**Kick-off: six-axis collaborative robot arm, 5 kg payload**

Our customer rents robots by the week to workshops, colleges and laboratories. Units come back knocked and splashed, sometimes with one dead joint, and must go out again quickly. Its users work beside the arm, measuring and handling parts on a bench.

**Targets**
- 1,000 arms a year. Works cost up to €8,000 each, without cabinet, pendant and sensors.
- Payload 5 kg, its centre up to 50 mm in front of the tool face.
- Tool face reaches at least 800 mm from the base's vertical axis.
- Every joint turns at least ±150°, at 120°/s or more.
- Returns to a taught point within ±0.1 mm.
- At most 27 kg, so that two people can lift it onto a bench.
- 48 V DC and 200 W on average. The cabinet gives 16 A continuously and 40 A for 3 s.
- IP54.
- When power fails, the arm holds itself and its load, and the tool sinks no more than 40 mm. People must still be able to push the arm off someone who is trapped. ISO 10218-1 applies.
- One joint can be exchanged with hand tools, without opening its gear.
- The arm's own wiring runs inside.

**It must fit**
- Bench: four M8 studs and two 6 mm pins on a 140 mm circle.
- Cabinet cable: six-pin M23 plug.
- Tool: ISO 9409-1-50-4-M6 face, and an eight-pin M8 socket with 24 V at 0.5 A, four digital lines and two analogue inputs.
- The customer's sensor kit: a laser scanner (76 mm across, 130 g, two M4 threads 24 mm apart) carried at the wrist, and a touch sensor on the tool face. Both have their own USB leads.

Processes and suppliers are open.

## Design

## What 5 kg at full stretch asks of each joint

I set the upper arm at 408 mm and the forearm at 376 mm between axes. The wrist adds 102.5 mm along the arm and 94 mm across it to the tool face. The face then reaches 408 + 376 + √(102.5² + 94²) = 923 mm from the shoulder axis. The load's centre, 50 mm further out, reaches 961 mm.

The payload puts 5 × 9.81 × 0.961 = 47 N m on the shoulder. The arm's own weight adds about 73 N m, from estimated masses of 9.4 kg at 0.20 m, 3.6 kg at 0.63 m and 3.8 kg at 0.86 m.

| Joint | Needed to hold, N m | Gear, rated / peak, N m |
|---|---|---|
| J1 base | none on a level bench | 133 / 207 |
| J2 shoulder | about 120 | 133 / 207 |
| J3 elbow | about 52 | 133 / 207 |
| J4 wrist 1 | about 11 | 13.5 / 34 |
| J5 wrist 2 | about 8 | 13.5 / 34 |
| J6 wrist 3 | none with the load on its axis | 13.5 / 34 |

J2 and J4 set the two sizes. J2 has 87 N m left at peak for acceleration.

## Choices that shape the arm

| Question | Chosen | Set aside, and why |
|---|---|---|
| Joints | three large and three small self-contained modules | Six large ones add about 11 kg and break the 27 kg limit. Six different ones need six sets of tools. |
| Reducer | hollow strain wave gear | A planetary gear with 3 arcmin of play moves the load 0.8 mm at 961 mm. |
| Wiring | through the joints' hollow shafts, twisting | Slip rings cost more, and limited travel does not need them. |
| Arm members | drawn tubes with bonded flanges | One-piece castings need large cored dies, and a new die for every arm length. |
| Power-off hold | pin that drops into a spoked ring | A friction brake holds at once, but its coil must lift the full clamping force. The permitted sag would make that unnecessary, but the pin does not yet keep within it. |

The elbow sets the forearm 121.5 mm beside the upper arm. The 90 mm and 75 mm tubes then pass with 39 mm between them.

## Inside a joint

Each module stacks output flange, gear with crossed roller bearing, motor, brake, encoders and drive board on one axis.

- **Speed.** At 3,000 rpm, 120:1 gives 150°/s and 100:1 gives 180°/s.
- **Torque.** The large motor gives 1.5 N m, so 133 N m needs a gear efficiency of 133 / (1.5 × 120) = 74 %. The small motor gives 0.2 N m and needs 68 %. Both must be proved on the test bench.
- **Bearing.** J1's crossed rollers run on 84 mm. The shoulder's peak loads them with a couple of 207 / 0.084 = 2.5 kN, to be confirmed with the gear's supplier.
- **Position.** One encoder on the motor gives the fine position. An absolute one on the output tells which turn the motor is in, so the arm needs no homing run.
- **Brake.** The spoked ring is clamped between two linings by a 120 N disc spring. It slips at 2 × 0.3 × 120 N × 17.1 mm × 120 = 148 N m on the joint, or 197 N m at a friction of 0.4. That is above the 120 N m to be held. Below the gear's peak it leaves only 5 %, before gear friction and the spring's tolerance, so the slip must be measured and agreed with the gear's supplier. The small joints slip at 22 to 30 N m.

## A coupling that a rental technician can open

Fourteen M4 screws stand in each large port, and ten M3 in each small one. Their heads pass through keyholes in the mating flange. A twist of 8° or 10° locks them, and a spanner tightens them through a groove. Loose screws would not do: a 14 mm screw cannot enter a 4.5 mm groove, and a wider groove would lengthen every coupling.

A 207 N m tilt adds 4 × 207 / (14 × 0.098) = 0.6 kN to the most loaded M4, against a preload of about 4 kN. One radial screw fixes the angle. Rubber bands close the grooves, except at the upper tube, where split collars cover them.

## Tubes, elbow and base

The upper tube is 90 mm across with a 4 mm wall. At its bored ends, 207 N m causes only about 10 MPa, so stiffness matters more than strength. The payload bends it by 0.1 mm at the tool. The glue on its 30 mm sleeve carries 207,000 / (π × 41.5² × 30) = 1.3 MPa. A dowel at each end keeps the joint axes parallel while the glue cures.

The elbow is a hollow bend between a large and a small port, so it is cast over a sand core.

## Pieces, materials and processes

At 1,000 arms, each module size runs at 3,000 a year. That pays for die-casting and moulding tools. Single pieces per arm get cheaper dies or bar stock.

| Pieces | Material | Process and what it asks |
|---|---|---|
| Housings | aluminium A380 | die cast, at least 1.2° draft in the cores; gear seat bored, port milled |
| Base, elbow | aluminium A356 | gravity die cast, faces and ports milled |
| Arm tubes | aluminium 6061-T6 | drawn tube, ends bored |
| Flanges, motor cases, rear plates, tube hubs, tool body and ring, scanner foot | aluminium 6061-T6 | turned, then drilled or milled |
| Motor shafts | 42CrMo4 | turned, seats ground in one holding |
| Wire tubes | stainless steel 304 | drawn, ground |
| Brake rings; clamp rings | spring steel; stainless steel 304 | laser cut |
| Caps, collar halves | PC-ABS | injection moulded |
| Cover rings | acetal | injection moulded, with a snap bead |
| Bands; lead grommets, wire bushes | NBR; silicone | compression moulded |
| Cap gaskets | foam | die cut |
| Drive and tool boards | FR4 | reflow soldered |
| Base lid, scanner plate | aluminium 5052-H32 | laser cut |
| Heat blocks, scanner post | aluminium 6061-T6 | sawn, drilled in a jig |

Bought: gear units, frameless motors, bearings, seals, solenoids, encoders, connectors, springs and screws.

## Four wires from base to tool

A 48 V pair and a CAN pair run from board to board. All six joints at rated torque and full speed draw 3 × 11 + 3 × 1.6 = 38 A of the 40 A allowed for 3 s. The tool's 0.4 A and the boards come on top, so the total must be measured. The power wires are AWG14 to the elbow, AWG20 beyond and AWG22 to the tool, with slow fuses of 16, 5 and 1 A to match.

In each joint they pass through a tube fixed to the output. A bush at each end grips them, so they twist along the axis, and the tube keeps them off the spinning shaft.

## Building and exchanging joints

1. Build the shaft with its brake, and fit it into the motor case.
2. Put motor and gear into the housing from the front, and screw them from behind.
3. Add rear plate, output flange, wire tube, encoders, solenoid and board.
4. Couple upward from the base, leading the wires through each port, and fit the collars once J3 is on. Connect the boards, then fit the caps.
5. Calibrate, then mount the sensors. The scanner plate's screws also hold J6's cap.

To exchange a joint, the technician takes off the caps, unplugs the wires, removes the band or collar and the locating screw at both couplings, loosens the coupling screws by a turn and twists the joint out. At J6 the tool's plugs come free once the tool end is off. The gear stays closed. At J1 and J3 the wires must also be drawn out of the joint's two bushes.

## Check against the brief

| Target | Verdict |
|---|---|
| 5 kg, 50 mm out | J2 needs about 120 of 133 N m and J4 about 11 of 13.5; to be tested, as masses are estimates |
| Reach 800 mm | met, 923 mm |
| ±150°, 120°/s | speed met: 150°/s and 180°/s. Travel is set to ±175°, but missed at J2 over a flat bench: the elbow joint, 59 mm in radius, touches down at about ±99°. The base module also blocks some folded poses. Question to the customer: is ±99° enough on a flat bench, or shall the arm get a stand more than 408 × cos 30° + 59 − 122 = 290 mm high? |
| ±0.1 mm | to be tested |
| 27 kg | met, 24.3 kg with sensors |
| 48 V, 200 W average | 48 V met; average power to be tested |
| 16 A, 40 A for 3 s | 38 A with all joints at rated torque and full speed, before tool and boards: too close to call met; software must keep them from peaking above that together. Continuous current to be tested. |
| IP54 | to be tested, above all at the collars and at J6's cap, whose screws pass through the scanner plate's spacers without sealing washers. It needs rubber ones under the heads and at both ends of the spacers. At the other caps, rubber washers under the screw heads keep water in the screw wells from running into the joint. |
| Hold, sink 40 mm | about 30 mm if J2, J3 and J4 each turn by a whole spoke pitch, but missed once J2's clutch slips: 1° × 120 / (148 − 120) = 4.3° more, or 69 mm at the tool before gear friction. The large brakes must catch sooner and slip less, to keep within 40 mm and below the gear's peak. A stronger spring may raise the slip to 207 × 0.3 / 0.4 = 155 N m at most, which still adds 55 mm. It then takes eight spokes instead of three, in the small brakes too, for 3 / 8 × (30 + 55 + 7) = 35 mm with the slip of J3 and J4, but at 3,000 rpm eight pass the pin every 2.5 ms, and it needs about 6 ms to drop. A quicker pin, or a second one, has to be worked out; solenoid delay and slip to be tested |
| Push free without power | missed: possible through the slip clutches, but too hard, at about 205 N at the load for J1 and 356 N for the elbow, plus gear friction and weight; to be tested. There is no hand release on the brakes: each joint needs one that draws its pin with the cap on, while someone bears the arm's weight. Its pull must pass the solenoid, the drive board and the cap, and at J6 the scanner plate too; that way, and the seal of the opening it adds, have to be worked out. |
| ISO 10218-1 | missed until each joint has its hand release, as the standard asks that the arm can be moved without drive power; the rest to be tested |
| Joint exchange | met at J2, J4, J5 and J6; to be tested at J1 and J3, where wires must be threaded again |
| Inside wiring | met |
| Bench, cabinet, tool and sensor interfaces | met |
| €8,000 | not costed, and to be worked out from suppliers' prices before release; served by two module sizes, shared tools, tubes for the arms and gravity dies for single castings |

Trade-offs, all still open but the tube's:
- Collisions are sensed from motor current, without torque sensors. If contact forces prove too high for people beside the arm, the joints need such sensors.
- Travel is limited by software, with no hard stops. The limits must be safety-rated or stops added, as a joint pushed past ±175° overwinds its wires.
- A damaged tube is replaced together with its bonded flanges.
- The sensors' USB leads hang outside, are too short for the whole travel, and must be unplugged for it. Question to the customer: longer leads, or less travel while they are plugged in?

The model below still has the old brakes, no rubber washers at J6's cap screws and no stand. I will not release it until the brakes and those seals are changed as above, the cost and the travel limits are settled, and the customer has answered both questions.

design.py (build123d, millimetres) builds the pieces and their assembly, and ends with product, the parts list, where each made piece names the folder of its shop programs. Its other words: bodies: what moves as one, the first standing still; joins: how the copies of a body hold; joints: a tree, each at 0 in the pose drawn; stops: copies that meet at the end of a range; couples: gears, screws, belts and cables; springs: their two ends; cables: drawn only; order: each copy with the way it comes from, and how far; show: about six seconds of the product at work; stands: false if it is held, hung or bolted down; mounted: what a wall, door or bench holds; yearly: how many are made in a year; spec: the ratings, loads, sizes and flows of such a product; drives: what moves each axis; tools: tool points with their payload; harnesses: wires and cables with their ends, holds and runs, cut to length. Part 1 of 3:

FILE: design.py
"""Six-axis collaborative arm, 5 kg payload: three large and three small joint modules, two tubes and an elbow."""
import functools
import math
from collections import defaultdict
from types import SimpleNamespace

from build123d import *


# ---------------------------------------------------------------- axes and pose
SHOULDER_HEIGHT = 122
SHOULDER_OFFSET = 140.5
UPPER_ARM = 408
ELBOW_OFFSET = 121.5
FOREARM = 376
WRIST_OFFSET = 102.5
TOOL_OFFSET = 94
TRAVEL = 175
PAYLOAD_KG = 5
POSE = {1: -6, 2: 7, 3: 93, 4: 36, 5: -90, 6: 0}

# ---------------------------------------------------------------- joint modules
# Origin where barrel and port cross; z runs to the cap, x out of the port. Each size is (J1 to J3, J4 to J6).
MODULE = dict(
    size=("Large", "Small"),
    span=(SHOULDER_OFFSET, WRIST_OFFSET),
    # housing
    barrel_d=(118, 78), nose_d=(116, 76), nose_z=(-63, -45), crease_z=(-61.5, -42.5),
    rim_z=(51, 34), bead=(0.4, 0.8), port_d=(114, 75), port_x=(70, 49),
    bore_d=(112.4, 73.2), ledge=(4.5, 4),
    hub_rib_r=(18, 12), ring_rib_r=(40, 25), window_w=(12, 9),
    # bayonet coupling
    spigot_d=(109, 71), recess=(5, 4), key_plate=(6, 5), lip_d=(111.4, 73), neck_d=(82, 50), groove=(4.5, 4),
    stud=(4, 3), stud_length=(14, 10), stud_r=(49, 31), stations=(16, 12), keyhole_d=(8.6, 6.8), twist=(8, 10),
    stud_depth=(8.5, 6.5), washer_d=(8, 6), washer_t=(0.8, 0.5),
    # cap
    cap_z=(83, 62), cap_wall=(2.8, 2.2), cap_draft=(2, 2.5), cap_edge=(5, 2.5), cap_bevel=(0, 4),
    standoff_r=(47, 30.5), standoff_at=((45, 135, 225, 315), (60, 180, 300)), standoff=(35, 28),
    # output flange and wire tube
    back_d=(104, 69), back_z=(-60.5, -45.5), flange_screw=(6, 3), flange_screw_length=(20, 16), flange_screw_r=(32, 20),
    flange_seat=(7, 4.5), hub_d=(36, 25), hub_screw=(2.5, 2), hub_screw_r=(14.5, 9.5),
    pilot_d=(40, 26), hub_boss_d=(22, 13), tube_d=(15, 8), tube_bore=(11.7, 6.5), tube_stock=(5 / 8 * IN, 8.5), tube_end_d=(14, 7.5),
    tail=("6702", "MR128"), tail_d=(21, 12), tail_w=(4, 3.5), tail_race=(1, 0.7),
    # strain wave gear with its crossed roller bearing
    gear=(25, 14), ratio=(120, 100), rated=(133, 13.5), peak=(207, 34), speed=(150, 180),
    gear_d=(110, 70), output_z=(-57.5, -42), spline_z=(-34, -27.5), case_z=(-20, -19.5),
    roller_r=(42, 25), roller=(4, 2.5), roller_z=(-41.5, -32.5), web=(12, 7), cup_d=(63, 36), cam_z=(-32, -26.5),
    gear_screw=(4, 3), gear_screw_length=(30, 20), gear_screws=(12, 8), gear_screw_r=(51, 32), register_d=(90, 56), register_bore=(80, 48),
    # motor: its back EMF at 3000 rpm leaves a third of the 48 V for winding, bridge and cable
    motor_nm=(1.5, 0.2), motor_amps=(12, 1.7), motor_emf=(32, 30),
    case_d=(93, 57), case_flange=(4, 3), stator_d=(76, 44), stator_z=(-2, -6), stack=(20, 12), coil=(5, 3.5), rotor_d=(46, 26),
    bearing=("6805", "6802"), journal_d=(25, 15), bearing_d=(37, 24), bearing_w=(7, 5), race=(1.9, 1.45),
    seal_d=(33, 21), seal_w=(4, 3), v_ring=(3, 2), v_ring_size=(14, 8), rotor_bore=(28, 17), lead_slot=(10, 8), lead_hole=(6.5, 4.2),
    plate_z=(35, 20), deck_z=(42, 26), plate_d=(105, 68), plate_screw=(4, 3), plate_screw_r=(42.25, 25.25), plate_screw_at=(20, 45),
    # pin brake: a disc spring squeezes the spoked ring between two linings. At a friction of 0.3 to 0.4 it slips at 148 to 197 N m
    # and 22 to 30 N m on the joint: above the rated torque, and below the gear's peak
    shoulder_d=(30, 20), collar_d=(38, 26), star_z=(27.5, 13.5), star=(2, 1.5), spoke_r=(32.5, 20), spoke_w=(7, 3.5), spoke_fillet=(8, 2), clamp=(1.5, 1), clamp_d=(48, 32),
    disc_d=(46.5, 31.7), disc_bore=(30.5, 20.4), disc_t=(0.6, 0.3), disc_free=(1.4, 0.9), disc_cone=(0.2, 0.15), disc_n=(120, 32),
    clip_groove_d=(28.6, 19), clip_t=(1.5, 1.2), clip_w=(3.5, 2.6),  # DIN 471
    pin_d=(5, 3), pin_r=(30, 18.5), stroke=(3, 2.5), solenoid_d=(16, 11), solenoid_w=(6, 4), nose_thread=(8, 6), nose_length=(10, 9),
    pin_out_n=(0.4, 0.2), pin_in_n=(0.7, 0.3),  # the return spring's force with the pin dropped and pulled in
    # encoders and board
    encoder_d=(40, 24), board_d=(106, 66), notch_w=(30, 20), spacer=(18, 16),
    lead_notches_at=((155, 205, 333), (145, 215, 325)), bus_amps=(16, 5),
    # sockets on the board, as (radius, angle): bus wires from the port and from the tube, motor
    port_power=((33, 0), (16, 0)), port_can=((42.5, 20), (27, 24)), tube_power=((34, 245), (24, 245)), tube_can=((16, 330), (13, 322)),
    motor_socket_r=(49.5, 30), notch_r=(56.5, 34.5),
)
LARGE, SMALL = (SimpleNamespace(**{name: pair[k] for name, pair in MODULE.items()}) for k in (0, 1))
SIZES = {"Large": LARGE, "Small": SMALL}

RIM_SLANT = 13
CREASE_SLANT = 24
BEAD_H = 2.5
BLEND = 4
DIE_STOCK = 0.6
CORE_DRAFT = 1.2
RIB = 1.5
RIB_DRAFT = 1.5
CAP_LIP = 1.5
GASKET_T, GASKET_GAP = 1.5, 1  # closed-cell foam
CAP_FLAT = 30
CAP_WELL_D = 6.6
CAP_WASHER = 0.5
CAP_GROOVE_PITCH, CAP_GROOVE_W, CAP_GROOVE_DEPTH, CAP_GROOVES = 6.5, 2.6, 0.8, 15
CAP_FIELD = (24, 46)
PLAY = 0.04
GLUE_GAP = 0.1
SLIP = 0.02
CAM_PRESS = 0.03
BEARING_FIT = 0.01
TUBE_PRESS = 0.03
SPIGOT_PLAY = 0.1
SQUEEZE = 0.12
EDGE = 0.4
PILOT = 2
LIP, BAND_STRETCH = 0.8, 1.2
SNAP, SNAP_W = 0.5, 1.2
LOCATOR, LOCATOR_Z, LOCATOR_NOTCH, LOCATOR_FLAT = 2.5, 2.3, 2.6, 0.3
MARK_W, MARK_DEPTH = 6, 2
FLANGE_SCREWS_AT = [quarter + side for quarter in (45, 135, 225, 315) for side in (-15, 15)]
HUB_SCREWS_AT = (0, 90, 180, 270)
HUB_T, HUB_LENGTH, HUB_FLOOR = 2, 13, 3.5
BUSH_D, BUSH_BORE, BUSH_COLLAR_D, BUSH_COLLAR, BUSH_LENGTH = 7, 4.2, 10, 1.5, 4
COLLAR_W = 1.5
SPOKES, SPOKE_TIP = 3, 2
LINING = 0.8
SHAFT_FLAT, RING_PLAY = 1, 0.3
PIN_GAP = 0.7
WAVE_SPRING = 0.8
ENCODER_HUB, ENCODER_TRACK, ENCODER_GAP, ENCODER_SCREW, ENCODER_SCREW_AT = 3, 2.5, 0.5, 2, 180
ENCODER_H = ENCODER_HUB + ENCODER_TRACK
SOLENOID_AT, SOLENOID_H = 325, 12
READERS_AT = (145, 215)
READER_L, READER_W, READER_H, READER_GAP, READER_HOLES = 10, 14, 4, 0.5, 10
READER_AMPS = 0.1
SPACERS_AT = (25, 180, 275)
PHASES_AT = 90
BOARD_T = 1.6
LEAD_NOTCH, LEAD_SOCKET_IN = 3, 7.5
# Under the large boards' transistors, with a spacer at each side that holds the board down on the pad
BLOCK_L, BLOCK_W, BLOCK_H, BLOCK_R, BLOCK_SCREW_PITCH, PAD_T = 35, 14, 17, 28.5, 12, 1.25
BLOCK_SPACER_R, BLOCK_SPACERS_AT = 38, (50, 130)
WRIST_POWER = (36, 297)  # the large boards' fused terminal

for m in (LARGE, SMALL):
    m.floor_x = m.port_x - m.recess
    m.face_z = m.floor_x - m.span
    m.low_rim_z = m.rim_z - m.barrel_d / 2 * math.tan(math.radians(RIM_SLANT))
    m.ledge_z = m.case_z + m.case_flange
    m.bearing_z = m.case_z + m.seal_w + 1
    m.rear_bearing_z = m.plate_z - PILOT
    m.collar_z = m.star_z + m.star + LINING
    m.clamp_z = m.star_z - LINING - m.clamp
    m.disc_z = m.clamp_z - m.disc_t - m.disc_cone
    m.flat_x = m.shoulder_d / 2 - SHAFT_FLAT
    m.end_d = m.journal_d - 1
    m.shaft_z = (m.cam_z - 2, m.deck_z + ENCODER_GAP + ENCODER_H)
    m.tube_z = (m.face_z + HUB_FLOOR, m.shaft_z[1] + ENCODER_GAP + ENCODER_H)
    m.reader_r = m.encoder_d / 2 + READER_GAP + READER_L / 2
    m.board_z = m.deck_z + m.spacer
    m.spacer_r = m.pin_r + 0.5
    m.band_w = m.groove + 2 * LIP
    m.cover_z = m.face_z + m.key_plate + m.groove + LIP
    m.studs_at = [360 / m.stations * k for k in range(m.stations) if k % (m.stations // 2)]
    m.gear_screws_at = [360 / m.gear_screws * (k + 0.5) for k in range(m.gear_screws)]
    m.plate_screws_at = [m.plate_screw_at + 90 * k for k in range(4)]

# ---------------------------------------------------------------- base
BASE_D, BASE_FLANGE, BASE_BORE, BASE_DRAFT = 172, 18, 86, 2
BASE_FLOOR = SHOULDER_HEIGHT + LARGE.face_z
BASE_BOLT_R, BASE_BOLTS_AT, BASE_SINK_D, BASE_SINK = 70, (45, 135, 225, 315), 17, 1
BASE_PINS_AT, BASE_PIN = (90, 270), 6
BOSS_X, BOSS_W, BOSS_H = -84, 36, 43
SOCKET_Z, SOCKET_HOLE, SOCKET_FLANGE, SOCKET_SCREWS = 26, 20, 28, 22.6
LID_D, LID_T, LID_RECESS, LID_SCREW_R, LID_SCREWS_AT = 110, 2, 2.5, 50, (45, 135, 225, 315)
EARTH_R, EARTH_AT, EARTH_Z, EARTH_POCKET, EARTH_LUG = 48.5, 90, 9, 12, 0.8
CAST_STOCK = 1.5

# ---------------------------------------------------------------- tubes and elbow
# Heights count from the floor of the port that the tube's flange stands in.
UPPER = SimpleNamespace(m=LARGE, d=90, wall=4, seat_d=83, rim_d=109.4, rim=(10.5, 17), sleeve=30, bore=70, sleeve_bore=76, sleeve_floor=21)
FORE = SimpleNamespace(m=SMALL, d=75, wall=3, seat_d=70, rim_d=73, rim=(9, 10), sleeve=25, bore=42, sleeve_bore=64, sleeve_floor=20)
# A dowel at each end of a tube sets its flanges, and so the joints' axes, parallel while the glue cures.
DOWEL, DOWEL_LENGTH, DOWEL_IN, DOWEL_AT = 4, 6, 6, 180
TIE_HOLE, TIE_HOLES_AT = 3, (-10, 10)
COLLAR_SKIRT, COLLAR_TOP, COLLAR_TOP_D, COLLAR_WALL, COLLAR_SCREW_Z = 17.5, 31, 96, 2.3, 13.5
COLLAR_DRAFT = 3  # inside, where the mould's halves shut on each other beyond the collar's ends
ELBOW_Y = ELBOW_OFFSET + LARGE.face_z
ELBOW_Z = 73
ELBOW_FLANGE, ELBOW_BORES, ELBOW_FILLET = 12, (86, 52), 2
UPPER.length = UPPER_ARM - 2 * (LARGE.floor_x + UPPER.rim[1])
FORE.length = FOREARM - SMALL.floor_x - ELBOW_Z - 2 * FORE.rim[1]
# Sections of the elbow: (y, z) on the outer curve, (y, z) on the inner curve, half width.
ELBOW_SKIN = [((51, -57), (51, 57), 57), ((34, -56), (48, 57.3), 57), ((8, -46), (45.5, 58.5), 55.5), ((-18, -25), (43, 60.5), 52.5),
              ((-34, 6), (41, 63.5), 47.5), ((-38.5, 38), (39, 68), 42), ((-38, 62), (38, 72.5), 38.5), ((-37.5, 77), (37.5, 77), 37.5)]
ELBOW_ROOM = [((34, -51), (34, 52), 52), ((10, -41.5), (33.8, 54), 50.5), ((-14, -22), (33.6, 56), 47.5),
              ((-29.5, 7), (33.4, 58), 43), ((-34, 37), (33.2, 60), 38), ((-33.5, 62), (33, 62), 34.5)]
LABEL_Z, LABEL_H, LABEL_AT, LABEL_SPAN, LABEL_T = 172, 72, -138, 108, 0.2

# ---------------------------------------------------------------- tool end
# The face is ISO 9409-1-50-4-M6. Heights count from the floor of the screw ring.
TOOL_FACE = -TOOL_OFFSET - SMALL.face_z
TOOL_REGISTER_D, TOOL_REGISTER, TOOL_RECESS_D, TOOL_RECESS = 63, 6, 31.5, 6
TOOL_BOLT_R, TOOL_BOLTS_AT, TOOL_THREAD, TOOL_DOWEL, TOOL_DOWEL_AT = 25, (45, 135, 225, 315), 8, 6, 0
TOOL_SEAM, TOOL_RING_BORE, TOOL_ROOM_D, TOOL_LEDGE, TOOL_WELL_D = -5.5, 46, 54, -22.5, 38
TOOL_RING_SCREWS_AT = [side * angle for side in (1, -1) for angle in (15, 45, 75, 105, 135)]
TOOL_BOARD_D, TOOL_BOARD_SCREW_R, TOOL_BOARD_SCREWS_AT = 52, 22, (90, 270)
TOOL_SOCKET_AT, TOOL_SOCKET_Z, TOOL_SOCKET_R, TOOL_SPOT_D = 180, -15, 36.8, 12

# ---------------------------------------------------------------- added sensors
MOUNT_D, MOUNT_T = 76, 4
POST_W, POST_H, POST_SLOT, POST_SLOT_DEPTH = 25, 22, 6, 3
POST_BORE, POST_SCREW_R, POST_LOCK_AT, POST_LOCK_Z = 10, 11, 270, 15
FOOT_D, FOOT_T, FOOT_SPIGOT, FOOT_SCREW_R = 36, 3, 14, 12
SCANNER_D, SCANNER_TOP_D, SCANNER_H, SCANNER_SEAM, SCANNER_OUTLET_AT, SCANNER_OUTLET_R = 76, 70, 38, 13, 180, 34
SENSOR_T, SENSOR_BOX = 2, (26, 20, 7)
ADAPTER, ADAPTER_AT, ADAPTER_Z = (10, 18, 32), 92, -32.5
AMPLIFIER, AMPLIFIER_AT, TOOL_BOXES_Z = (6, 18, 26), 60, -14
STRAP_W, STRAP_T, STRAP_HEAD, STRAP_AT, STRAP_Z = 2.5, 1, 4.5, 185, 6.2

# ---------------------------------------------------------------- screws
# All are set with medium threadlocker, but for those that touch a cap or a collar.
PITCH = {2: 0.4, 2.5: 0.45, 3: 0.5, 4: 0.7, 6: 1, 8: 1.25}
CLEAR = {2: 2.4, 2.5: 2.9, 3: 3.4, 4: 4.5, 6: 6.6, 8: 9}
SINK = {3: 6, 4: 8, 6: 11}
# Head diameter (across flats for hexagons), head height, key size
HEADS = {"ISO4762": {2: (3.8, 2, 1.5), 2.5: (4.5, 2.5, 2), 3: (5.5, 3, 2.5), 4: (7, 4, 3), 6: (10, 6, 5)},
         "ISO4017": {3: (5.5, 2, 0), 4: (7, 2.8, 0)},
         "ISO7380": {2.5: (4.7, 1.4, 1.5), 3: (5.7, 1.65, 2), 6: (10.5, 3.3, 4)},
         "ISO7045": {2.5: (5, 2.1, 1.5), 3: (5.6, 2.4, 2), 4: (8, 3.1, 2.5)},
         "ISO10642": {2: (4.48, 1.24, 1.3), 2.5: (5.6, 1.55, 1.5), 3: (6.72, 1.86, 2), 4: (8.96, 2.48, 2.5)}}
SET_SCREW_KEY = {2: 0.9, 4: 2}
UP = (Align.CENTER, Align.CENTER, Align.MIN)
DOWN = (Align.CENTER, Align.CENTER, Align.MAX)


# ================================================================ sketches and hole forms
def tan(angle):
    return math.tan(math.radians(angle))


def polar(r, angle):
    return r * math.cos(math.radians(angle)), r * math.sin(math.radians(angle))


def circle_of(r, angles, z=0):
    """Places on a circle, each with its x pointing outward."""
    return [Rot(0, 0, angle) * Pos(r, 0, z) for angle in angles]


def radial(r, angle, z):
    """A place on a cylinder, with its z pointing outward."""
    return Rot(0, 0, angle) * Pos(r, 0, z) * Rot(0, 90, 0)


def outline(points):
    """The corners of a profile; a third number chamfers that corner."""
    corners = []
    for k, (r, z, *edge) in enumerate(points):
        for other in (points[k - 1], points[(k + 1) % len(points)]) if edge else ():
            share = edge[0] / math.dist((r, z), other[:2])
            corners.append((r + (other[0] - r) * share, z + (other[1] - z) * share))
        if not edge:
            corners.append((r, z))
    return corners


def section(points, plane=Plane.XZ):
    """The half section (r, z) of a round piece."""
    return plane * Face(Wire.make_polygon(outline(points)))


def ring(bore, d, z0, z1, edge=0):
    """The half section of a plain ring, with its outer edges chamfered."""
    broken = (edge,) if edge else ()
    return [(bore / 2, z0), (d / 2, z0, *broken), (d / 2, z1, *broken), (bore / 2, z1)]


def spun(points):
    return Solid.revolve(section(points), 360, Axis.Z)


def drill_depth(d, depth):
    return depth + 2 * PITCH[d]


def tapped(d, depth):
    """A blind tapped hole going down from z = 0."""
    core, floor = (d - PITCH[d]) / 2, drill_depth(d, depth)
    return spun([(0, 0), (0, -floor - core * tan(20)), (core, -floor), (core, -depth), (d / 2, -depth), (d / 2, 0)])


def reamed(d, depth):
    """A blind dowel hole going down from z = 0."""
    return spun([(0, 0), (0, -depth - d / 2 * tan(20)), (d / 2, -depth), (d / 2, 0)])


def countersunk(d, depth):
    """A clearance hole for an ISO 10642 screw, going down from z = 0."""
    head, hole = HEADS["ISO10642"][d][0] / 2, CLEAR[d] / 2
    return spun([(0, 0), (0, -depth), (hole, -depth), (hole, hole - head), (head, 0)])


def port_plane(m):
    """The floor of a housing's port: z points out of it, x toward the cap."""
    return Plane((m.floor_x, 0, 0), (0, 0, 1), (1, 0, 0))


def rim_plane(m, rise=0):
    return Plane(Pos(0, 0, m.rim_z + rise) * Rot(0, -RIM_SLANT, 0))


def rim_section(m, r, rise):
    """A cylinder of radius r, cut along the slanted rim."""
    return Face(Wire([Edge.make_ellipse(r / math.cos(math.radians(RIM_SLANT)), r, rim_plane(m, rise))]))


def port_cuts(m):
    """The female half of a coupling: recess, tapped holes and the notch and flat for the locating screw."""
    r, over = m.spigot_d / 2, m.port_d / 2 + 1
    recess = spun([(0, 0), (r, 0), (r, m.recess, EDGE), (over, m.recess), (over, m.recess + 3), (0, m.recess + 3)])
    notch = Solid.make_box(4, LOCATOR_NOTCH, m.recess + 1, Plane((r - 1, -LOCATOR_NOTCH / 2, 0.3)))
    flat = Solid.make_box(3, 20, m.recess + 2, Plane((m.port_d / 2 - LOCATOR_FLAT, -10, -1)))
    return [recess, notch, flat, *[place * tapped(m.stud, m.stud_depth) for place in circle_of(m.stud_r, m.studs_at)]]


def key_plate_profile(m, z):
    """The male half of a coupling, from its face at z to the root of the spanner groove."""
    r = (m.spigot_d - SPIGOT_PLAY) / 2
    return [(r, z, EDGE), (r, z + m.key_plate - LIP), (m.lip_d / 2, z + m.key_plate - LIP), (m.lip_d / 2, z + m.key_plate), (m.neck_d / 2, z + m.key_plate)]


def key_plate_cuts(m):
    """Keyholes, the alignment notch and the thread of the locating screw."""
    with BuildSketch() as keyholes:
        for angle in m.studs_at:
            SlotArc(Edge.make_circle(m.stud_r, start_angle=angle, end_angle=angle + m.twist), CLEAR[m.stud] - 0.2)
            with Locations(polar(m.stud_r, angle + m.twist)):
                Circle(m.keyhole_d / 2)
    mark = Solid.make_cylinder(MARK_W / 2, m.recess - 1, Plane((MARK_DEPTH - (m.spigot_d + MARK_W) / 2, 0, 0)))
    return [*[Solid.extrude(face, (0, 0, m.key_plate)) for face in keyholes.faces()], mark, radial(m.spigot_d / 2, 0, LOCATOR_Z) * tapped(LOCATOR, 7)]


# ================================================================ made pieces of a joint module
@functools.cache
def housing_skin(size):
    """The outside of the die casting, with stock on nose and port."""
    m = SIZES[size]
    r, reach = m.barrel_d / 2, m.barrel_d
    with BuildPart() as skin:
        Cylinder(r, 2 * reach, rotation=(0, 0, 180))
        with BuildSketch(port_plane(m).offset(-m.floor_x)):
            Circle(m.port_d / 2)
        extrude(amount=m.port_x + DIE_STOCK)
        fillet(skin.edges().filter_by(GeomType.BSPLINE), BLEND)
        # the barrel steps down to the nose along a curved crease
        with BuildSketch(Plane.YZ) as crease:
            side = m.crease_z + reach * tan(CREASE_SLANT)
            Polygon((-reach, side), (0, m.crease_z - 1), (reach, side), (reach, reach), (-reach, reach), align=None)
            fillet(crease.vertices().sort_by(Axis.Y)[0], 12)
        extrude(amount=reach, both=True, mode=Mode.INTERSECT)
        revolve(section(ring(0, m.nose_d, m.nose_z - DIE_STOCK, 0)), Axis.Z)
        # slanted rim with its bead
        loft([rim_section(m, r - 0.4, -BEAD_H - 2), rim_section(m, r + m.bead, 1 - BEAD_H), rim_section(m, r + m.bead, 1)], ruled=True)
        split(bisect_by=rim_plane(m), keep=Keep.BOTTOM)
    return skin.part


@functools.cache
def housing_cores(size):
    """The three hollows of the casting: gear seat, motor room, and the ribbed port with its wire window."""
    m = SIZES[size]
    slope, seat, throat, back = tan(CORE_DRAFT), m.gear_d / 2 - 0.3, m.case_d / 2 - 0.3, m.ledge_z + m.ledge
    mouth, shoulder = m.nose_z - DIE_STOCK, m.ledge_z - DIE_STOCK
    front = spun([(0, mouth), (seat, mouth), (seat - (shoulder - mouth) * slope, shoulder, 1), (throat, shoulder), (throat - 0.3, back), (0, back)])
    bore = lambda z: m.bore_d / 2 + (z - m.low_rim_z) * slope
    rear = spun([(0, back), (bore(back), back, 0.6), (bore(m.cap_z), m.cap_z), (0, m.cap_z)])
    depth, top, edge = m.floor_x - m.barrel_d / 5, DIE_STOCK, m.spigot_d / 2 - 2
    lean = (depth + top) * tan(RIB_DRAFT)
    rib = [(-RIB / 2, top), (-RIB / 2 - lean, -depth), (RIB / 2 + lean, -depth), (RIB / 2, top)]
    with BuildPart() as pockets:
        revolve(section([(0, -depth), (edge - lean, -depth), (edge, top), (0, top)]), Axis.Z)
        for r in (m.hub_rib_r, m.ring_rib_r):
            revolve(section([(r + u, z) for u, z in rib]), Axis.Z, mode=Mode.SUBTRACT)
        for k in range(m.stations):
            start = Rot(0, 0, 360 * k / m.stations) * section(rib, Plane.YZ.offset(m.hub_rib_r if k else m.ring_rib_r))
            extrude(start, edge, dir=polar(1, 360 * k / m.stations), mode=Mode.SUBTRACT)
        with BuildSketch(Plane.XY.offset(top)):
            with Locations(*circle_of(m.stud_r + m.stud, m.studs_at)):
                SlotCenterToCenter(2 * m.stud, m.stud + 2.4)
        extrude(amount=-depth - top, taper=-CORE_DRAFT, mode=Mode.SUBTRACT)
    sector = min(pockets.solids(), key=lambda cell: math.hypot(cell.center().X - (m.hub_rib_r + m.ring_rib_r) / 2, cell.center().Y))
    with BuildPart() as port:
        add(pockets.part)
        with Locations((0, 0, -m.floor_x)):
            Cylinder(m.barrel_d / 2 - 0.2, 2 * m.barrel_d, rotation=(0, 90, 0), mode=Mode.SUBTRACT)
        add(sector)
        with BuildSketch(Plane.XY.offset(top)):
            with Locations((m.hub_rib_r / 2 + 2, 0)):
                SlotCenterToCenter(m.hub_rib_r + 2, m.window_w)
        extrude(amount=-depth - top, taper=RIB_DRAFT)
        revolve(section([(0, top), (edge + 1.3, top), (edge + 1.6, top + m.recess), (0, top + m.recess)]), Axis.Z)
    return front, rear, port_plane(m) * port.part


def make_housing(m):
    skin, cores = housing_skin(m.size), housing_cores(m.size)
    with BuildPart() as housing:
        add(skin)
        for core in cores:
            add(core, mode=Mode.SUBTRACT)
        # nose face, gear seat and ledge, bored in one clamping
        revolve(section([(0, m.nose_z - 2), (m.barrel_d / 2, m.nose_z - 2), (m.barrel_d / 2, m.nose_z), *housing_bore(m), (0, m.ledge_z + m.ledge)]), Axis.Z, mode=Mode.SUBTRACT)
        with Locations(*circle_of(m.gear_screw_r, m.gear_screws_at, m.ledge_z)):
            Cylinder(CLEAR[m.gear_screw] / 2, m.ledge, align=UP, mode=Mode.SUBTRACT)
        with Locations(port_plane(m)):
            add(port_cuts(m), mode=Mode.SUBTRACT)
    return housing.part


def housing_bore(m):
    seat, throat = (m.gear_d + SLIP) / 2, m.case_d / 2 + 0.2
    return [(seat, m.nose_z, EDGE), (seat, m.ledge_z), (throat, m.ledge_z, EDGE), (throat, m.ledge_z + m.ledge)]


def cap_dome(m, r, draft, top, edge):
    """A drafted drum with a rounded edge; the wrist caps have two sloping facets."""
    foot = m.low_rim_z - 4
    with BuildPart() as dome:
        revolve(section([(0, foot), (r + 4 * tan(draft), foot), (r - (top - m.low_rim_z) * tan(draft), top), (0, top)]), Axis.Z)
        for side in (1, -1) if m.cap_bevel else ():
            facet = [(side * CAP_FLAT / 2, top), (side * m.barrel_d / 2, top - m.cap_bevel), (side * m.barrel_d / 2, top)]
            extrude(section(facet, Plane.YZ), m.barrel_d, both=True, mode=Mode.SUBTRACT)
        fillet([e for e in dome.edges() if e.geom_type != GeomType.LINE and e.center().Z > m.rim_z], edge)
    return dome.part


def make_cap(m):
    r, lip, seat = m.barrel_d / 2, m.bore_d / 2 - 0.2, m.deck_z + m.standoff
    outside = cap_dome(m, r - 0.4, m.cap_draft, m.cap_z, m.cap_edge)
    inside = cap_dome(m, lip - 1, 1, m.cap_z - m.cap_wall, m.cap_edge / 2)
    well, rise = CAP_WELL_D / 2, m.cap_z - seat
    with BuildPart() as room:
        add(inside)
        for place in circle_of(m.standoff_r, m.standoff_at, seat):
            with BuildSketch(Plane(place * Pos(well + 1, 0, 0))):
                SlotCenterToCenter(CAP_WELL_D + 2, CAP_WELL_D + 3)
            extrude(amount=rise, taper=-1.5, mode=Mode.SUBTRACT)
    with BuildPart() as cap:
        add(outside)
        split(bisect_by=rim_plane(m, GASKET_GAP + 0.5), keep=Keep.TOP)
        loft([rim_section(m, r + m.bead, GASKET_GAP), rim_section(m, r + m.bead - 0.1, BEAD_H), rim_section(m, r - 2, BEAD_H + 2.5)], ruled=True)
        loft([rim_section(m, lip - 0.05, -CAP_LIP), rim_section(m, lip, GASKET_GAP)], ruled=True)
        add(room.part, mode=Mode.SUBTRACT)
        # screw wells
        with Locations(*circle_of(m.standoff_r, m.standoff_at, seat + 2)):
            Cone(well, well + rise * tan(1.5), rise, align=UP, mode=Mode.SUBTRACT)
            Cylinder(CLEAR[3] / 2, 2, align=DOWN, mode=Mode.SUBTRACT)
        # grooves across the large caps, round a plain diamond
        for k in range(0 if m.cap_bevel else CAP_GROOVES):
            x, half = (k - CAP_GROOVES // 2) * CAP_GROOVE_PITCH, CAP_GROOVE_W / 2
            plain = CAP_FIELD[1] * (1 - abs(x) / CAP_FIELD[0])
            with BuildSketch(Plane.XY.offset(m.cap_z - CAP_GROOVE_DEPTH)):
                with Locations(*[(x, y) for y in ((plain + r, -plain - r) if plain > 10 else (0,))]):
                    Rectangle(2 * half - 0.6, 2 * r)
            extrude(amount=2 * CAP_GROOVE_DEPTH, taper=-20, mode=Mode.SUBTRACT)
    return cap.part


def gasket_ellipses(m):
    """Half axes of the gasket's outside and inside."""
    return [(r / math.cos(math.radians(RIM_SLANT)), r) for r in (m.barrel_d / 2 + m.bead - 0.1, m.bore_d / 2 - 0.1)]


def make_cap_gasket(m):
    outside, inside = gasket_ellipses(m)
    with BuildPart() as gasket:
        with BuildSketch():
            Ellipse(*outside)
            Ellipse(*inside, mode=Mode.SUBTRACT)
        extrude(amount=GASKET_T)
    return gasket.part


def output_flange_profile(m):
    neck, back, bore = m.neck_d / 2, m.face_z + m.key_plate + m.groove, m.hub_boss_d / 2
    hub, pilot, root = m.roller_r - 1, (m.pilot_d - SLIP) / 2, m.back_d / 2 - SNAP - 0.1
    return [(bore, m.face_z + HUB_T, EDGE), (m.hub_d / 2 + 0.1, m.face_z + HUB_T), (m.hub_d / 2 + 0.1, m.face_z), *key_plate_profile(m, m.face_z),
            (neck, back), (m.lip_d / 2, back), (m.lip_d / 2, m.cover_z), (root, m.cover_z), (root, m.cover_z + SNAP_W),
            (m.back_d / 2, m.cover_z + SNAP_W), (m.back_d / 2, m.back_z, EDGE), (hub, m.back_z), (hub, m.output_z, EDGE),
            (pilot, m.output_z), (pilot, m.output_z + PILOT, EDGE), (bore, m.output_z + PILOT)]


def make_output_flange(m):
    cuts = key_plate_cuts(m)
    with BuildPart() as flange:
        revolve(section(output_flange_profile(m)), Axis.Z)
        with Locations((0, 0, m.face_z)):
            add(cuts, mode=Mode.SUBTRACT)
        with Locations(*circle_of(m.flange_screw_r, FLANGE_SCREWS_AT, m.face_z)):
            Cylinder(SINK[m.flange_screw] / 2, m.flange_seat, align=UP, mode=Mode.SUBTRACT)
            Cylinder(CLEAR[m.flange_screw] / 2, m.output_z - m.face_z, align=UP, mode=Mode.SUBTRACT)
        with Locations(*[place * Rot(180, 0, 0) for place in circle_of(m.hub_screw_r, HUB_SCREWS_AT, m.face_z + HUB_T)]):
            add(tapped(m.hub_screw, 5), mode=Mode.SUBTRACT)
    return flange.part


def cover_ring_profile(m):
    """It sits on the flange's upper lip, clear of the spanner groove, and its bead snaps into a groove in the rim."""
    top, bore, r, bead = m.nose_z - 0.3, m.back_d / 2, m.port_d / 2 + 0.3, m.cover_z + SNAP_W - 0.1
    skirt = [(m.gear_d / 2 - 0.4, top), (m.gear_d / 2 - 0.45, m.back_z), (bore + 0.05, m.back_z)] if m.back_z > top else [(bore + 0.05, top)]
    return [(bore, m.cover_z), (r, m.cover_z), (r - 0.02, top), *skirt, (bore, bead), (bore - SNAP, bead), (bore - SNAP, bead - 0.3)]


def make_cover_ring(m):
    with BuildPart() as cover:
        revolve(section(cover_ring_profile(m)), Axis.Z)
    return cover.part


def make_band(m):
    # its bore is drawn as moulded, not as stretched over the lip
    with BuildPart() as band:
        revolve(section(ring(m.lip_d - BAND_STRETCH, m.port_d, 0, m.band_w, 0.3)), Axis.Z)
    return band.part


def motor_case_profile(m):
    """The register, turned in one chucking with the seats, centres the motor in the gear's circular spline; the flange is clear of the housing."""
    register, tip = (m.register_d - SLIP) / 2, m.case_z - PILOT
    seat, wall, bearing = (m.stator_d + PLAY) / 2, m.bearing_z + m.bearing_w, (m.bearing_d + SLIP) / 2
    return [(m.seal_d / 2, m.case_z, EDGE), (m.register_bore / 2, m.case_z), (m.register_bore / 2, tip), (register, tip, EDGE), (register, m.case_z),
            ((m.gear_d - SPIGOT_PLAY) / 2, m.case_z), ((m.gear_d - SPIGOT_PLAY) / 2, m.ledge_z, 0.6), (m.case_d / 2, m.ledge_z),
            (m.case_d / 2, m.plate_z, EDGE), (seat, m.plate_z, EDGE), (seat, m.stator_z), (seat - 1, m.stator_z), (seat - 1, wall),
            (bearing, wall, EDGE), (bearing, m.bearing_z), (m.seal_d / 2, m.bearing_z)]


def lead_z(m):
    """Where the motor's leads leave the rear end of its winding."""
    return m.stator_z + m.stack + m.coil / 2


def make_motor_case(m):
    with BuildPart() as case:
        revolve(section(motor_case_profile(m)), Axis.Z)
        with Locations(*circle_of(m.gear_screw_r, m.gear_screws_at, m.case_z)):
            Cylinder(CLEAR[m.gear_screw] / 2, m.case_flange, align=UP, mode=Mode.SUBTRACT)
        with Locations(*circle_of(m.plate_screw_r, m.plate_screws_at, m.plate_z)):
            add(tapped(m.plate_screw, 8.5), mode=Mode.SUBTRACT)
        # the leads lie in this slot while the motor goes into the housing
        with Locations(*circle_of(m.case_d / 2, [PHASES_AT], lead_z(m) - m.lead_slot / 2)):
            Box(m.case_d / 2, m.lead_slot, m.plate_z, align=UP, mode=Mode.SUBTRACT)
    return case.part


def make_lead_grommet(m):
    """It fills the slot, and keeps the leads off the metal and away from the brake ring."""
    with BuildPart() as grommet:
        with BuildSketch():
            with Locations((m.lead_slot / 2, 0)):
                RectangleRounded(m.plate_z - lead_z(m) + m.lead_slot / 2, m.lead_slot + 0.4, 0.5, align=(Align.MAX, Align.CENTER))
            Circle(m.lead_hole / 2, mode=Mode.SUBTRACT)
        extrude(amount=(m.case_d - m.stator_d) / 2)
    return grommet.part


def motor_shaft_profile(m, stock=0):
    """stock is left on the seats that are ground."""
    cam, journal, end = ((d + fit) / 2 + stock for d, fit in ((m.end_d, CAM_PRESS), (m.journal_d, BEARING_FIT), (m.end_d, -BEARING_FIT)))
    rotor, shoulder, collar, bore = (m.rotor_bore - PLAY) / 2, m.shoulder_d / 2, m.collar_d / 2, m.tube_d / 2 + 0.5
    (z0, z1), stop, groove, abutment = m.shaft_z, m.stator_z + m.stack + 1, m.disc_z - m.clip_t - 0.1, m.journal_d / 2 + m.race - 0.15
    tail, relief, floor = (m.tail_d - BEARING_FIT) / 2 - stock, m.tail_d / 2 - m.tail_race, z1 - m.tail_w
    return [(bore, z0), (cam, z0, 0.3), (cam, m.case_z - 0.5), (journal, m.case_z - 0.5, 0.2), (journal, m.bearing_z + m.bearing_w), (rotor, m.bearing_z + m.bearing_w, 0.3),
            (rotor, stop), (shoulder, stop, 0.3), (shoulder, groove), (m.clip_groove_d / 2, groove), (m.clip_groove_d / 2, m.disc_z), (shoulder, m.disc_z),
            (shoulder, m.collar_z), (collar, m.collar_z), (collar, m.collar_z + COLLAR_W), (abutment, m.collar_z + COLLAR_W),
            (abutment, m.rear_bearing_z, 0.3), (journal, m.rear_bearing_z), (journal, z1 - ENCODER_H, 0.2), (end, z1 - ENCODER_H), (end, z1, 0.2),
            (tail, z1, 0.2), (tail, floor), (relief, floor), (relief, floor - 0.5), (bore, floor - 0.5)]


def make_motor_shaft(m):
    with BuildPart() as shaft:
        revolve(section(motor_shaft_profile(m)), Axis.Z)
        # the flat that turns the clamp ring
        with Locations((m.flat_x, 0, m.star_z)):
            Box(2 * SHAFT_FLAT, m.shoulder_d, m.stack, align=(Align.MIN, Align.CENTER, Align.MAX), mode=Mode.SUBTRACT)
    return shaft.part


def brake_ring_sketch(m):
    """The light hub and the tapered spokes spring when one strikes the pin, which drops in at angle 0."""
    hub = m.collar_d / 2
    with BuildSketch() as star:
        Circle(hub)
        with PolarLocations(0, SPOKES, 180 / SPOKES):
            Polygon((hub - 0.5, -m.spoke_w / 2), (m.spoke_r, -SPOKE_TIP / 2), (m.spoke_r, SPOKE_TIP / 2), (hub - 0.5, m.spoke_w / 2), align=None)
        fillet(star.edges().filter_by(GeomType.LINE).vertices().sort_by_distance((0, 0))[:2 * SPOKES], m.spoke_fillet)
        Circle((m.shoulder_d + RING_PLAY) / 2, mode=Mode.SUBTRACT)
    return star.sketch


def make_brake_ring(m):
    sketch = brake_ring_sketch(m)
    with BuildPart() as star:
        extrude(sketch, m.star)
    return star.part


def make_clamp_ring(m):
    with BuildPart() as clamp:
        with BuildSketch():
            Circle(m.clamp_d / 2)
            Circle((m.shoulder_d + RING_PLAY) / 2, mode=Mode.SUBTRACT)
            with Locations((m.flat_x + RING_PLAY / 2, 0)):
                Rectangle(2 * SHAFT_FLAT, m.clamp_d / 2, align=(Align.MIN, Align.CENTER))
        extrude(amount=m.clamp)
    return clamp.part


def rear_plate_profile(m):
    spigot, bearing, lip = (m.stator_d - BEARING_FIT) / 2, (m.bearing_d + SLIP) / 2, m.rear_bearing_z + m.bearing_w + WAVE_SPRING
    throat = m.journal_d / 2 + m.race + 0.3
    return [(bearing, m.rear_bearing_z, EDGE), (spigot, m.rear_bearing_z, EDGE), (spigot, m.plate_z), (m.plate_d / 2, m.plate_z, EDGE),
            (m.plate_d / 2, m.deck_z, EDGE), (throat, m.deck_z), (throat, lip), (bearing, lip)]


def reader_screws(m, z):
    return [place * Pos(0, side * READER_HOLES / 2, 0) for place in circle_of(m.reader_r, READERS_AT, z) for side in (1, -1)]


def spacers(m, z=0):
    return circle_of(m.spacer_r, SPACERS_AT, z) + circle_of(BLOCK_SPACER_R, BLOCK_SPACERS_AT if m is LARGE else (), z)


HEAT_BLOCK = circle_of(BLOCK_R, [PHASES_AT], LARGE.deck_z)[0]
BLOCK_SCREWS = circle_of(BLOCK_SCREW_PITCH / 2, (90, 270))


def make_heat_block():
    """It leads the bridge's 4 W from the board into the rear plate, and so to the housing."""
    with BuildPart() as block:
        Box(BLOCK_W, BLOCK_L, BLOCK_H, align=UP)
        with Locations(*[place * Pos(0, 0, BLOCK_H) for place in BLOCK_SCREWS]):
            add(countersunk(3, BLOCK_H), mode=Mode.SUBTRACT)
    return block.part


def make_thermal_pad():
    with BuildPart() as pad:
        Box(BLOCK_W, BLOCK_L, PAD_T, align=UP)
    return pad.part


def deck_threads(m):
    """The rear plate's M3 holes: standoffs, spacers and heat block."""
    return [*circle_of(m.standoff_r, m.standoff_at, m.deck_z), *spacers(m, m.deck_z), *[HEAT_BLOCK * place for place in BLOCK_SCREWS if m is LARGE]]


def make_rear_plate(m):
    with BuildPart() as plate:
        revolve(section(rear_plate_profile(m)), Axis.Z)
        with Locations(*circle_of(m.plate_screw_r, m.plate_screws_at, m.deck_z)):
            CounterBoreHole(CLEAR[m.plate_screw] / 2, SINK[m.plate_screw] / 2, m.plate_screw + 0.2)
        with Locations(*deck_threads(m)):
            Hole(1.5)
        with Locations(*reader_screws(m, m.deck_z)):
            Hole(1)
        with Locations(*circle_of(m.pin_r, [SOLENOID_AT], m.deck_z)):
            Hole(m.nose_thread / 2)
        # ways for the bus wires and the motor's leads
        with Locations(*circle_of(m.notch_r, (0, PHASES_AT), m.deck_z)):
            Hole(m.notch_w / 2)
    return plate.part


def tube_hub_profile(m):
    boss, seat = (m.hub_boss_d - PLAY) / 2, (m.tube_d - BEARING_FIT - TUBE_PRESS) / 2
    return [(BUSH_D / 2, 0), (m.hub_d / 2, 0, 0.2), (m.hub_d / 2, HUB_T, EDGE), (boss, HUB_T), (boss, HUB_LENGTH, EDGE),
            (seat, HUB_LENGTH, 0.3), (seat, HUB_FLOOR), (BUSH_D / 2, HUB_FLOOR)]


def make_tube_hub(m):
    with BuildPart() as hub:
        revolve(section(tube_hub_profile(m)), Axis.Z)
        with Locations(*[place * Rot(180, 0, 0) for place in circle_of(m.hub_screw_r, HUB_SCREWS_AT)]):
            add(countersunk(m.hub_screw, HUB_T), mode=Mode.SUBTRACT)
    return hub.part


def wire_tube_profile(m, ground=True):
    """Ground all along, with a shoulder for the encoder's ring. Both mouths are chamfered, as the wires twist in them."""
    r, end = ((m.tube_d - BEARING_FIT) / 2, (m.tube_end_d - BEARING_FIT) / 2) if ground else (m.tube_stock / 2, m.tube_end_d / 2 + 0.1)
    bore, length, mouth = m.tube_bore / 2, m.tube_z[1] - m.tube_z[0], (m.tube_end_d - m.tube_bore) / 4
    return [(bore, 0, mouth), (r, 0), (r, length - ENCODER_H), (end, length - ENCODER_H), (end, length), (bore, length, mouth)]


def make_wire_tube(m):
    with BuildPart() as tube:
        revolve(section(wire_tube_profile(m)), Axis.Z)
    return tube.part


def make_wire_bush():
    r, bore = BUSH_D / 2 + 0.2, BUSH_BORE / 2
    with BuildPart() as bush:
        revolve(section([(bore, -BUSH_LENGTH), (r, -BUSH_LENGTH, EDGE), (r, 0), (BUSH_COLLAR_D / 2, 0), (BUSH_COLLAR_D / 2, BUSH_COLLAR, EDGE), (bore, BUSH_COLLAR, 0.8)]), Axis.Z)
    return bush.part


def drive_board_sketch(m):
    with BuildSketch() as sketch:
        Circle(m.board_d / 2)
        with Locations(*circle_of(m.standoff_r + 4, m.standoff_at)):
            SlotCenterToCenter(8, 8, mode=Mode.SUBTRACT)
        with Locations(((m.case_d + m.notch_w) / 2 - 1, 0)):
            Circle(m.notch_w / 2, mode=Mode.SUBTRACT)
        # the leads of encoders and brake come up round the rim
        with Locations(*circle_of(m.board_d / 2, m.lead_notches_at)):
            Circle(LEAD_NOTCH, mode=Mode.SUBTRACT)
        Circle(BUSH_D / 2, mode=Mode.SUBTRACT)
    return sketch.sketch


def make_drive_board(m):
    sketch = drive_board_sketch(m)
    with BuildPart() as board:
        extrude(sketch, BOARD_T)
        with Locations(*spacers(m)):
            Hole(1.6)
    return board.part


# ================================================================ base, tubes and elbow
def base_casting():
    """The base as it leaves the die, with stock on its foot, its port and the socket's face."""
    top, slope, neck = BASE_FLOOR + LARGE.recess + CAST_STOCK, tan(BASE_DRAFT), LARGE.port_d / 2
    with BuildPart() as casting:
        with BuildSketch(Plane.XZ) as half:
            Polygon((BASE_BORE / 2 + top * slope, -CAST_STOCK), (BASE_D / 2, -CAST_STOCK), (BASE_D / 2 - BASE_FLANGE * slope, BASE_FLANGE),
                    (neck + (top - BASE_FLANGE) * slope, BASE_FLANGE), (neck, top), (BASE_BORE / 2, top), align=None)
            fillet(half.vertices().group_by(Axis.Y)[1], 3)
        revolve(axis=Axis.Z)
        with BuildPart() as boss:
            with BuildSketch(Plane.XY.offset(-CAST_STOCK)):
                with Locations((BOSS_X - 2 * CAST_STOCK, 0)):
                    Rectangle(BOSS_W + 1, BOSS_W + 3, align=(Align.MIN, Align.CENTER))
            extrude(amount=BOSS_H + CAST_STOCK, taper=BASE_DRAFT)
            fillet(boss.edges().group_by(Axis.Z)[-1].filter_by(Axis.X), 3)
        fillet(casting.edges(Select.NEW), 2)
    return casting.part


SOCKET = radial(-BOSS_X, 180, SOCKET_Z)
SOCKET_SCREW_PLACES = [SOCKET * Pos(u * SOCKET_SCREWS / 2, v * SOCKET_SCREWS / 2, 0) for u in (1, -1) for v in (1, -1)]
EARTH = circle_of(EARTH_R, [EARTH_AT], EARTH_Z)[0] * Rot(180, 0, 0)


def base_faced():
    """The casting with its foot and the socket's face milled."""
    casting = base_casting()
    with BuildPart() as faced:
        add(casting)
        split(bisect_by=Plane.XY, keep=Keep.TOP)
        split(bisect_by=Plane(SOCKET), keep=Keep.BOTTOM)
    return faced.part


def foot_and_socket_face(base):
    return [base.faces().sort_by(axis)[0] for axis in (Axis.Z, Axis.X)]


def make_base():
    faced = base_faced()
    with BuildPart() as base:
        add(faced)
        chamfer([edge for face in foot_and_socket_face(base.part) for edge in face.outer_wire().edges()], EDGE)
        with Locations((0, 0, BASE_FLOOR)):
            add(port_cuts(LARGE), mode=Mode.SUBTRACT)
        with Locations(*circle_of(BASE_BOLT_R, BASE_BOLTS_AT, BASE_FLANGE)):
            CounterBoreHole(CLEAR[8] / 2, BASE_SINK_D / 2, BASE_SINK)
        with Locations(*circle_of(BASE_BOLT_R, BASE_PINS_AT)):
            Hole(BASE_PIN / 2)
        with Locations(SOCKET):
            Cylinder(SOCKET_HOLE / 2, BASE_BORE / 2 + 5, align=DOWN, mode=Mode.SUBTRACT)
        with Locations(*SOCKET_SCREW_PLACES):
            add(tapped(3, 7), mode=Mode.SUBTRACT)
        Cylinder(LID_D / 2 + 0.3, LID_RECESS, align=UP, mode=Mode.SUBTRACT)
        with Locations(*[place * Rot(180, 0, 0) for place in circle_of(LID_SCREW_R, LID_SCREWS_AT, LID_RECESS)]):
            add(tapped(2.5, 7), mode=Mode.SUBTRACT)
        # a bare seat for the earth lug
        with BuildSketch(Plane(EARTH * Pos(-EARTH_POCKET / 2, 0, 0))):
            SlotCenterToCenter(EARTH_POCKET, EARTH_POCKET)
        extrude(amount=EARTH_Z, mode=Mode.SUBTRACT)
        with Locations(EARTH):
            add(tapped(4, 9), mode=Mode.SUBTRACT)
    return base.part


def make_base_lid():
    with BuildPart() as lid:
        Cylinder(LID_D / 2, LID_T, align=UP)
        with Locations(*circle_of(LID_SCREW_R, LID_SCREWS_AT, LID_T)):
            add(countersunk(2.5, LID_T), mode=Mode.SUBTRACT)
    return lid.part


def arm_tube_profile(arm):
    seat, bore, depth = arm.seat_d / 2, arm.d / 2 - arm.wall, arm.sleeve + 1
    return [(bore, depth), (seat, depth), (seat, 0, EDGE), (arm.d / 2, 0, EDGE), (arm.d / 2, arm.length, EDGE), (seat, arm.length, EDGE),
            (seat, arm.length - depth), (bore, arm.length - depth)]


def tube_dowels(arm):
    return [radial(arm.d / 2, DOWEL_AT, z) for z in (DOWEL_IN, arm.length - DOWEL_IN)]


def make_arm_tube(arm):
    with BuildPart() as tube:
        revolve(section(arm_tube_profile(arm)), Axis.Z)
        with Locations(*tube_dowels(arm)):
            Hole(DOWEL / 2, DOWEL_LENGTH)
    return tube.part


def arm_flange_profile(arm):
    (z0, z1), sleeve = arm.rim, (arm.seat_d - GLUE_GAP) / 2
    return [(arm.bore / 2, 0, 1), *key_plate_profile(arm.m, 0), (arm.m.neck_d / 2, z0), (arm.rim_d / 2, z0), (arm.rim_d / 2, z1), (sleeve, z1),
            (sleeve, z1 + arm.sleeve, 1), (arm.sleeve_bore / 2, z1 + arm.sleeve, EDGE), (arm.sleeve_bore / 2, arm.sleeve_floor), (arm.bore / 2, arm.sleeve_floor, 1)]


def collar_screws(r):
    return [radial(r, angle, COLLAR_SCREW_Z) for angle in (90, 270)]


def sleeve_dowel(arm):
    return radial(arm.seat_d / 2, DOWEL_AT, arm.rim[1] + DOWEL_IN)


def tie_holes(arm):
    """The neck between them is the bridge for a cable tie. They open into the wire way, and are filled with neutral-cure silicone once the tie is drawn tight."""
    return [radial(arm.m.neck_d / 2, angle, arm.m.key_plate + arm.m.groove / 2) for angle in TIE_HOLES_AT]


def make_arm_flange(arm):
    cuts = key_plate_cuts(arm.m)
    with BuildPart() as flange:
        revolve(section(arm_flange_profile(arm)), Axis.Z)
        add(cuts, mode=Mode.SUBTRACT)
        with Locations(sleeve_dowel(arm)):
            add(reamed(DOWEL, DOWEL_LENGTH), mode=Mode.SUBTRACT)
        with Locations(*tie_holes(arm)):
            Hole(TIE_HOLE / 2, arm.m.neck_d - arm.bore)
        if arm is UPPER:
            with Locations(*collar_screws(arm.rim_d / 2)):
                add(tapped(3, 7), mode=Mode.SUBTRACT)
    return flange.part


def collar_profile():
    r, foot, rim, tube = LARGE.port_d / 2, LARGE.recess + 0.2, UPPER.rim_d / 2, UPPER.d / 2 + 0.3
    lip, seat, knee, land, slope = LARGE.lip_d / 2 + 0.15, rim - 0.03, foot + 2.5, 1.2, tan(COLLAR_DRAFT)
    return [(lip + land * slope, foot), (r + 0.1, foot), (r - 0.1, COLLAR_SKIRT + 1), (COLLAR_TOP_D / 2, COLLAR_TOP), (tube, COLLAR_TOP),
            (tube + land * slope, COLLAR_TOP - land), (seat, COLLAR_SKIRT), (seat + (COLLAR_SKIRT - knee) * slope, knee), (lip, foot + land)]


def collar_moulding():
    with BuildPart() as half:
        revolve(section(collar_profile()), Axis.Z)
        split(bisect_by=Plane(Rot(-90.6, 0, 0)), keep=Keep.TOP)
    return half.part


def make_collar_half():
    moulding = collar_moulding()
    with BuildPart() as collar:
        add(moulding)
        with Locations(collar_screws(UPPER.rim_d / 2)[0]):
            Cylinder(CLEAR[3] / 2, 4 * COLLAR_WALL, mode=Mode.SUBTRACT)
    return collar.part


def elbow_section(outer, inner, half_width):
    """An ellipse across the bend."""
    a, b, w = Vector(0, *outer), Vector(0, *inner), Vector(half_width, 0, 0)
    c = (a + b) / 2
    quarters = ((b, b + w, c + w), (c + w, a + w, a), (a, a - w, c - w), (c - w, b - w, b))
    return Face(Wire([Edge.make_bezier(*points, weights=[1, math.sqrt(0.5), 1]) for points in quarters]))


ELBOW_PORTS = ((LARGE, Plane((0, ELBOW_Y, 0), (0, 0, -1), (0, 1, 0)).location), (SMALL, Plane((0, 0, ELBOW_Z), (0, -1, 0), (0, 0, 1)).location))


def elbow_skin():
    with BuildPart() as skin:
        loft([elbow_section(*row) for row in ELBOW_SKIN])
    return skin.part

def elbow_core(prints=CAST_STOCK):
    with BuildPart() as core:
        loft([elbow_section(*row) for row in ELBOW_ROOM])
        fillet(core.faces().filter_by(GeomType.PLANE).edges(), ELBOW_FILLET)
        for (m, port), bore in zip(ELBOW_PORTS, ELBOW_BORES):
            with Locations(port * Pos(0, 0, -ELBOW_FLANGE - 1)):
                Cylinder(bore / 2, ELBOW_FLANGE + 1 + m.recess + prints, align=UP)
    return core.part


def make_elbow():
    skin, core = elbow_skin(), elbow_core()
    with BuildPart() as elbow:
        add(skin)
        add(core, mode=Mode.SUBTRACT)
        for m, port in ELBOW_PORTS:
            with Locations(port):
                add(port_cuts(m), mode=Mode.SUBTRACT)
    return elbow.part


# ================================================================ tool end and sensor mount
def tool_ring_profile():
    r, recess, spigot = SMALL.port_d / 2, SMALL.spigot_d / 2, (TOOL_ROOM_D - PLAY) / 2
    return [(TOOL_RING_BORE / 2, TOOL_SEAM - 1.5), (spigot, TOOL_SEAM - 1.5, EDGE), (spigot, TOOL_SEAM), (r, TOOL_SEAM, 0.3), (r, SMALL.recess),
            (recess, SMALL.recess, EDGE), (recess, 0), (TOOL_RING_BORE / 2, 0, EDGE)]


def make_tool_ring():
    with BuildPart() as screw_ring:
        revolve(section(tool_ring_profile()), Axis.Z)
        add(port_cuts(SMALL)[1:3], mode=Mode.SUBTRACT)
        with Locations(*circle_of(SMALL.stud_r, SMALL.studs_at)):
            Hole(SMALL.stud / 2)
        with Locations(*circle_of(SMALL.stud_r, TOOL_RING_SCREWS_AT)):
            add(countersunk(2.5, -TOOL_SEAM), mode=Mode.SUBTRACT)
    return screw_ring.part


def tool_body_profile():
    r, step, floor = SMALL.port_d / 2, TOOL_FACE + TOOL_REGISTER, TOOL_LEDGE - 2
    return [(0, TOOL_FACE + TOOL_RECESS), (TOOL_RECESS_D / 2, TOOL_FACE + TOOL_RECESS), (TOOL_RECESS_D / 2, TOOL_FACE, EDGE), (TOOL_REGISTER_D / 2, TOOL_FACE, 0.8),
            (TOOL_REGISTER_D / 2, step), (r, step, 1), (r, TOOL_SEAM, 0.3), (TOOL_ROOM_D / 2, TOOL_SEAM, EDGE), (TOOL_ROOM_D / 2, TOOL_LEDGE),
            (TOOL_WELL_D / 2, TOOL_LEDGE), (TOOL_WELL_D / 2, floor), (0, floor)]


TOOL_SOCKET = radial(TOOL_SOCKET_R, TOOL_SOCKET_AT, TOOL_SOCKET_Z)


def make_tool_body():
    with BuildPart() as body:
        revolve(section(tool_body_profile()), Axis.Z)
        with Locations(*[place * Rot(180, 0, 0) for place in circle_of(TOOL_BOLT_R, TOOL_BOLTS_AT, TOOL_FACE)]):
            add(tapped(6, TOOL_THREAD), mode=Mode.SUBTRACT)
        with Locations(*circle_of(TOOL_BOLT_R, [TOOL_DOWEL_AT], TOOL_FACE)):
            Cylinder(TOOL_DOWEL / 2, TOOL_DOWEL + 1, align=UP, mode=Mode.SUBTRACT)
        with Locations(*circle_of(SMALL.stud_r, TOOL_RING_SCREWS_AT, TOOL_SEAM)):
            add(tapped(2.5, 5.5), mode=Mode.SUBTRACT)
        with Locations(*circle_of(TOOL_BOARD_SCREW_R, TOOL_BOARD_SCREWS_AT, TOOL_LEDGE)):
            add(tapped(2.5, 5.5), mode=Mode.SUBTRACT)
        with Locations(TOOL_SOCKET):
            Cylinder(TOOL_SPOT_D / 2, 2, align=UP, mode=Mode.SUBTRACT)
            Cylinder(4, 12, align=DOWN, mode=Mode.SUBTRACT)
    return body.part


def make_tool_board():
    with BuildPart() as board:
        Cylinder(TOOL_BOARD_D / 2, BOARD_T, align=UP)
        with Locations(*circle_of(TOOL_BOARD_SCREW_R, TOOL_BOARD_SCREWS_AT)):
            Hole(1.35)
    return board.part


POST_SCREWS = circle_of(POST_SCREW_R, (45, 225))
POST_LOCK = radial(POST_W / 2 - POST_SLOT_DEPTH, POST_LOCK_AT, POST_LOCK_Z)
FOOT_SCREWS = circle_of(FOOT_SCREW_R, (0, 180))


def make_scanner_plate():
    with BuildPart() as plate:
        Cylinder(MOUNT_D / 2, MOUNT_T, align=UP)
        with Locations(*circle_of(SMALL.standoff_r, SMALL.standoff_at)):
            Hole(CLEAR[3] / 2)
        with Locations(*[place * Rot(180, 0, 0) for place in POST_SCREWS]):
            add(countersunk(4, MOUNT_T), mode=Mode.SUBTRACT)
    return plate.part


def post_sketch():
    with BuildSketch() as profile:
        Rectangle(POST_W, POST_W)
        with PolarLocations(POST_W / 2, 4):
            Rectangle(2 * POST_SLOT_DEPTH, POST_SLOT, mode=Mode.SUBTRACT)
    return profile.sketch


def make_scanner_post():
    sketch = post_sketch()
    with BuildPart() as post:
        extrude(sketch, POST_H)
        Hole(POST_BORE / 2)
        with Locations(*[place * Rot(180, 0, 0) for place in POST_SCREWS]):
            add(tapped(4, 10), mode=Mode.SUBTRACT)
        with Locations(POST_LOCK):
            Hole(2, POST_BORE / 2 + 1)
    return post.part


def scanner_foot_profile():
    """Screwed under the scanner; it drops into the post once the plate is screwed down, and a set screw locks it."""
    spigot = (POST_BORE - SPIGOT_PLAY) / 2
    return [(0, -FOOT_SPIGOT), (spigot, -FOOT_SPIGOT, EDGE), (spigot, 0), (FOOT_D / 2, 0, EDGE), (FOOT_D / 2, FOOT_T), (0, FOOT_T)]


def make_scanner_foot():
    with BuildPart() as foot:
        revolve(section(scanner_foot_profile()), Axis.Z)
        with Locations(*[place * Rot(180, 0, 0) for place in FOOT_SCREWS]):
            add(countersunk(4, FOOT_T), mode=Mode.SUBTRACT)
    return foot.part


# ================================================================ bought pieces
def make_turned(points):
    with BuildPart() as piece:
        revolve(section(points), Axis.Z)
    return piece.part
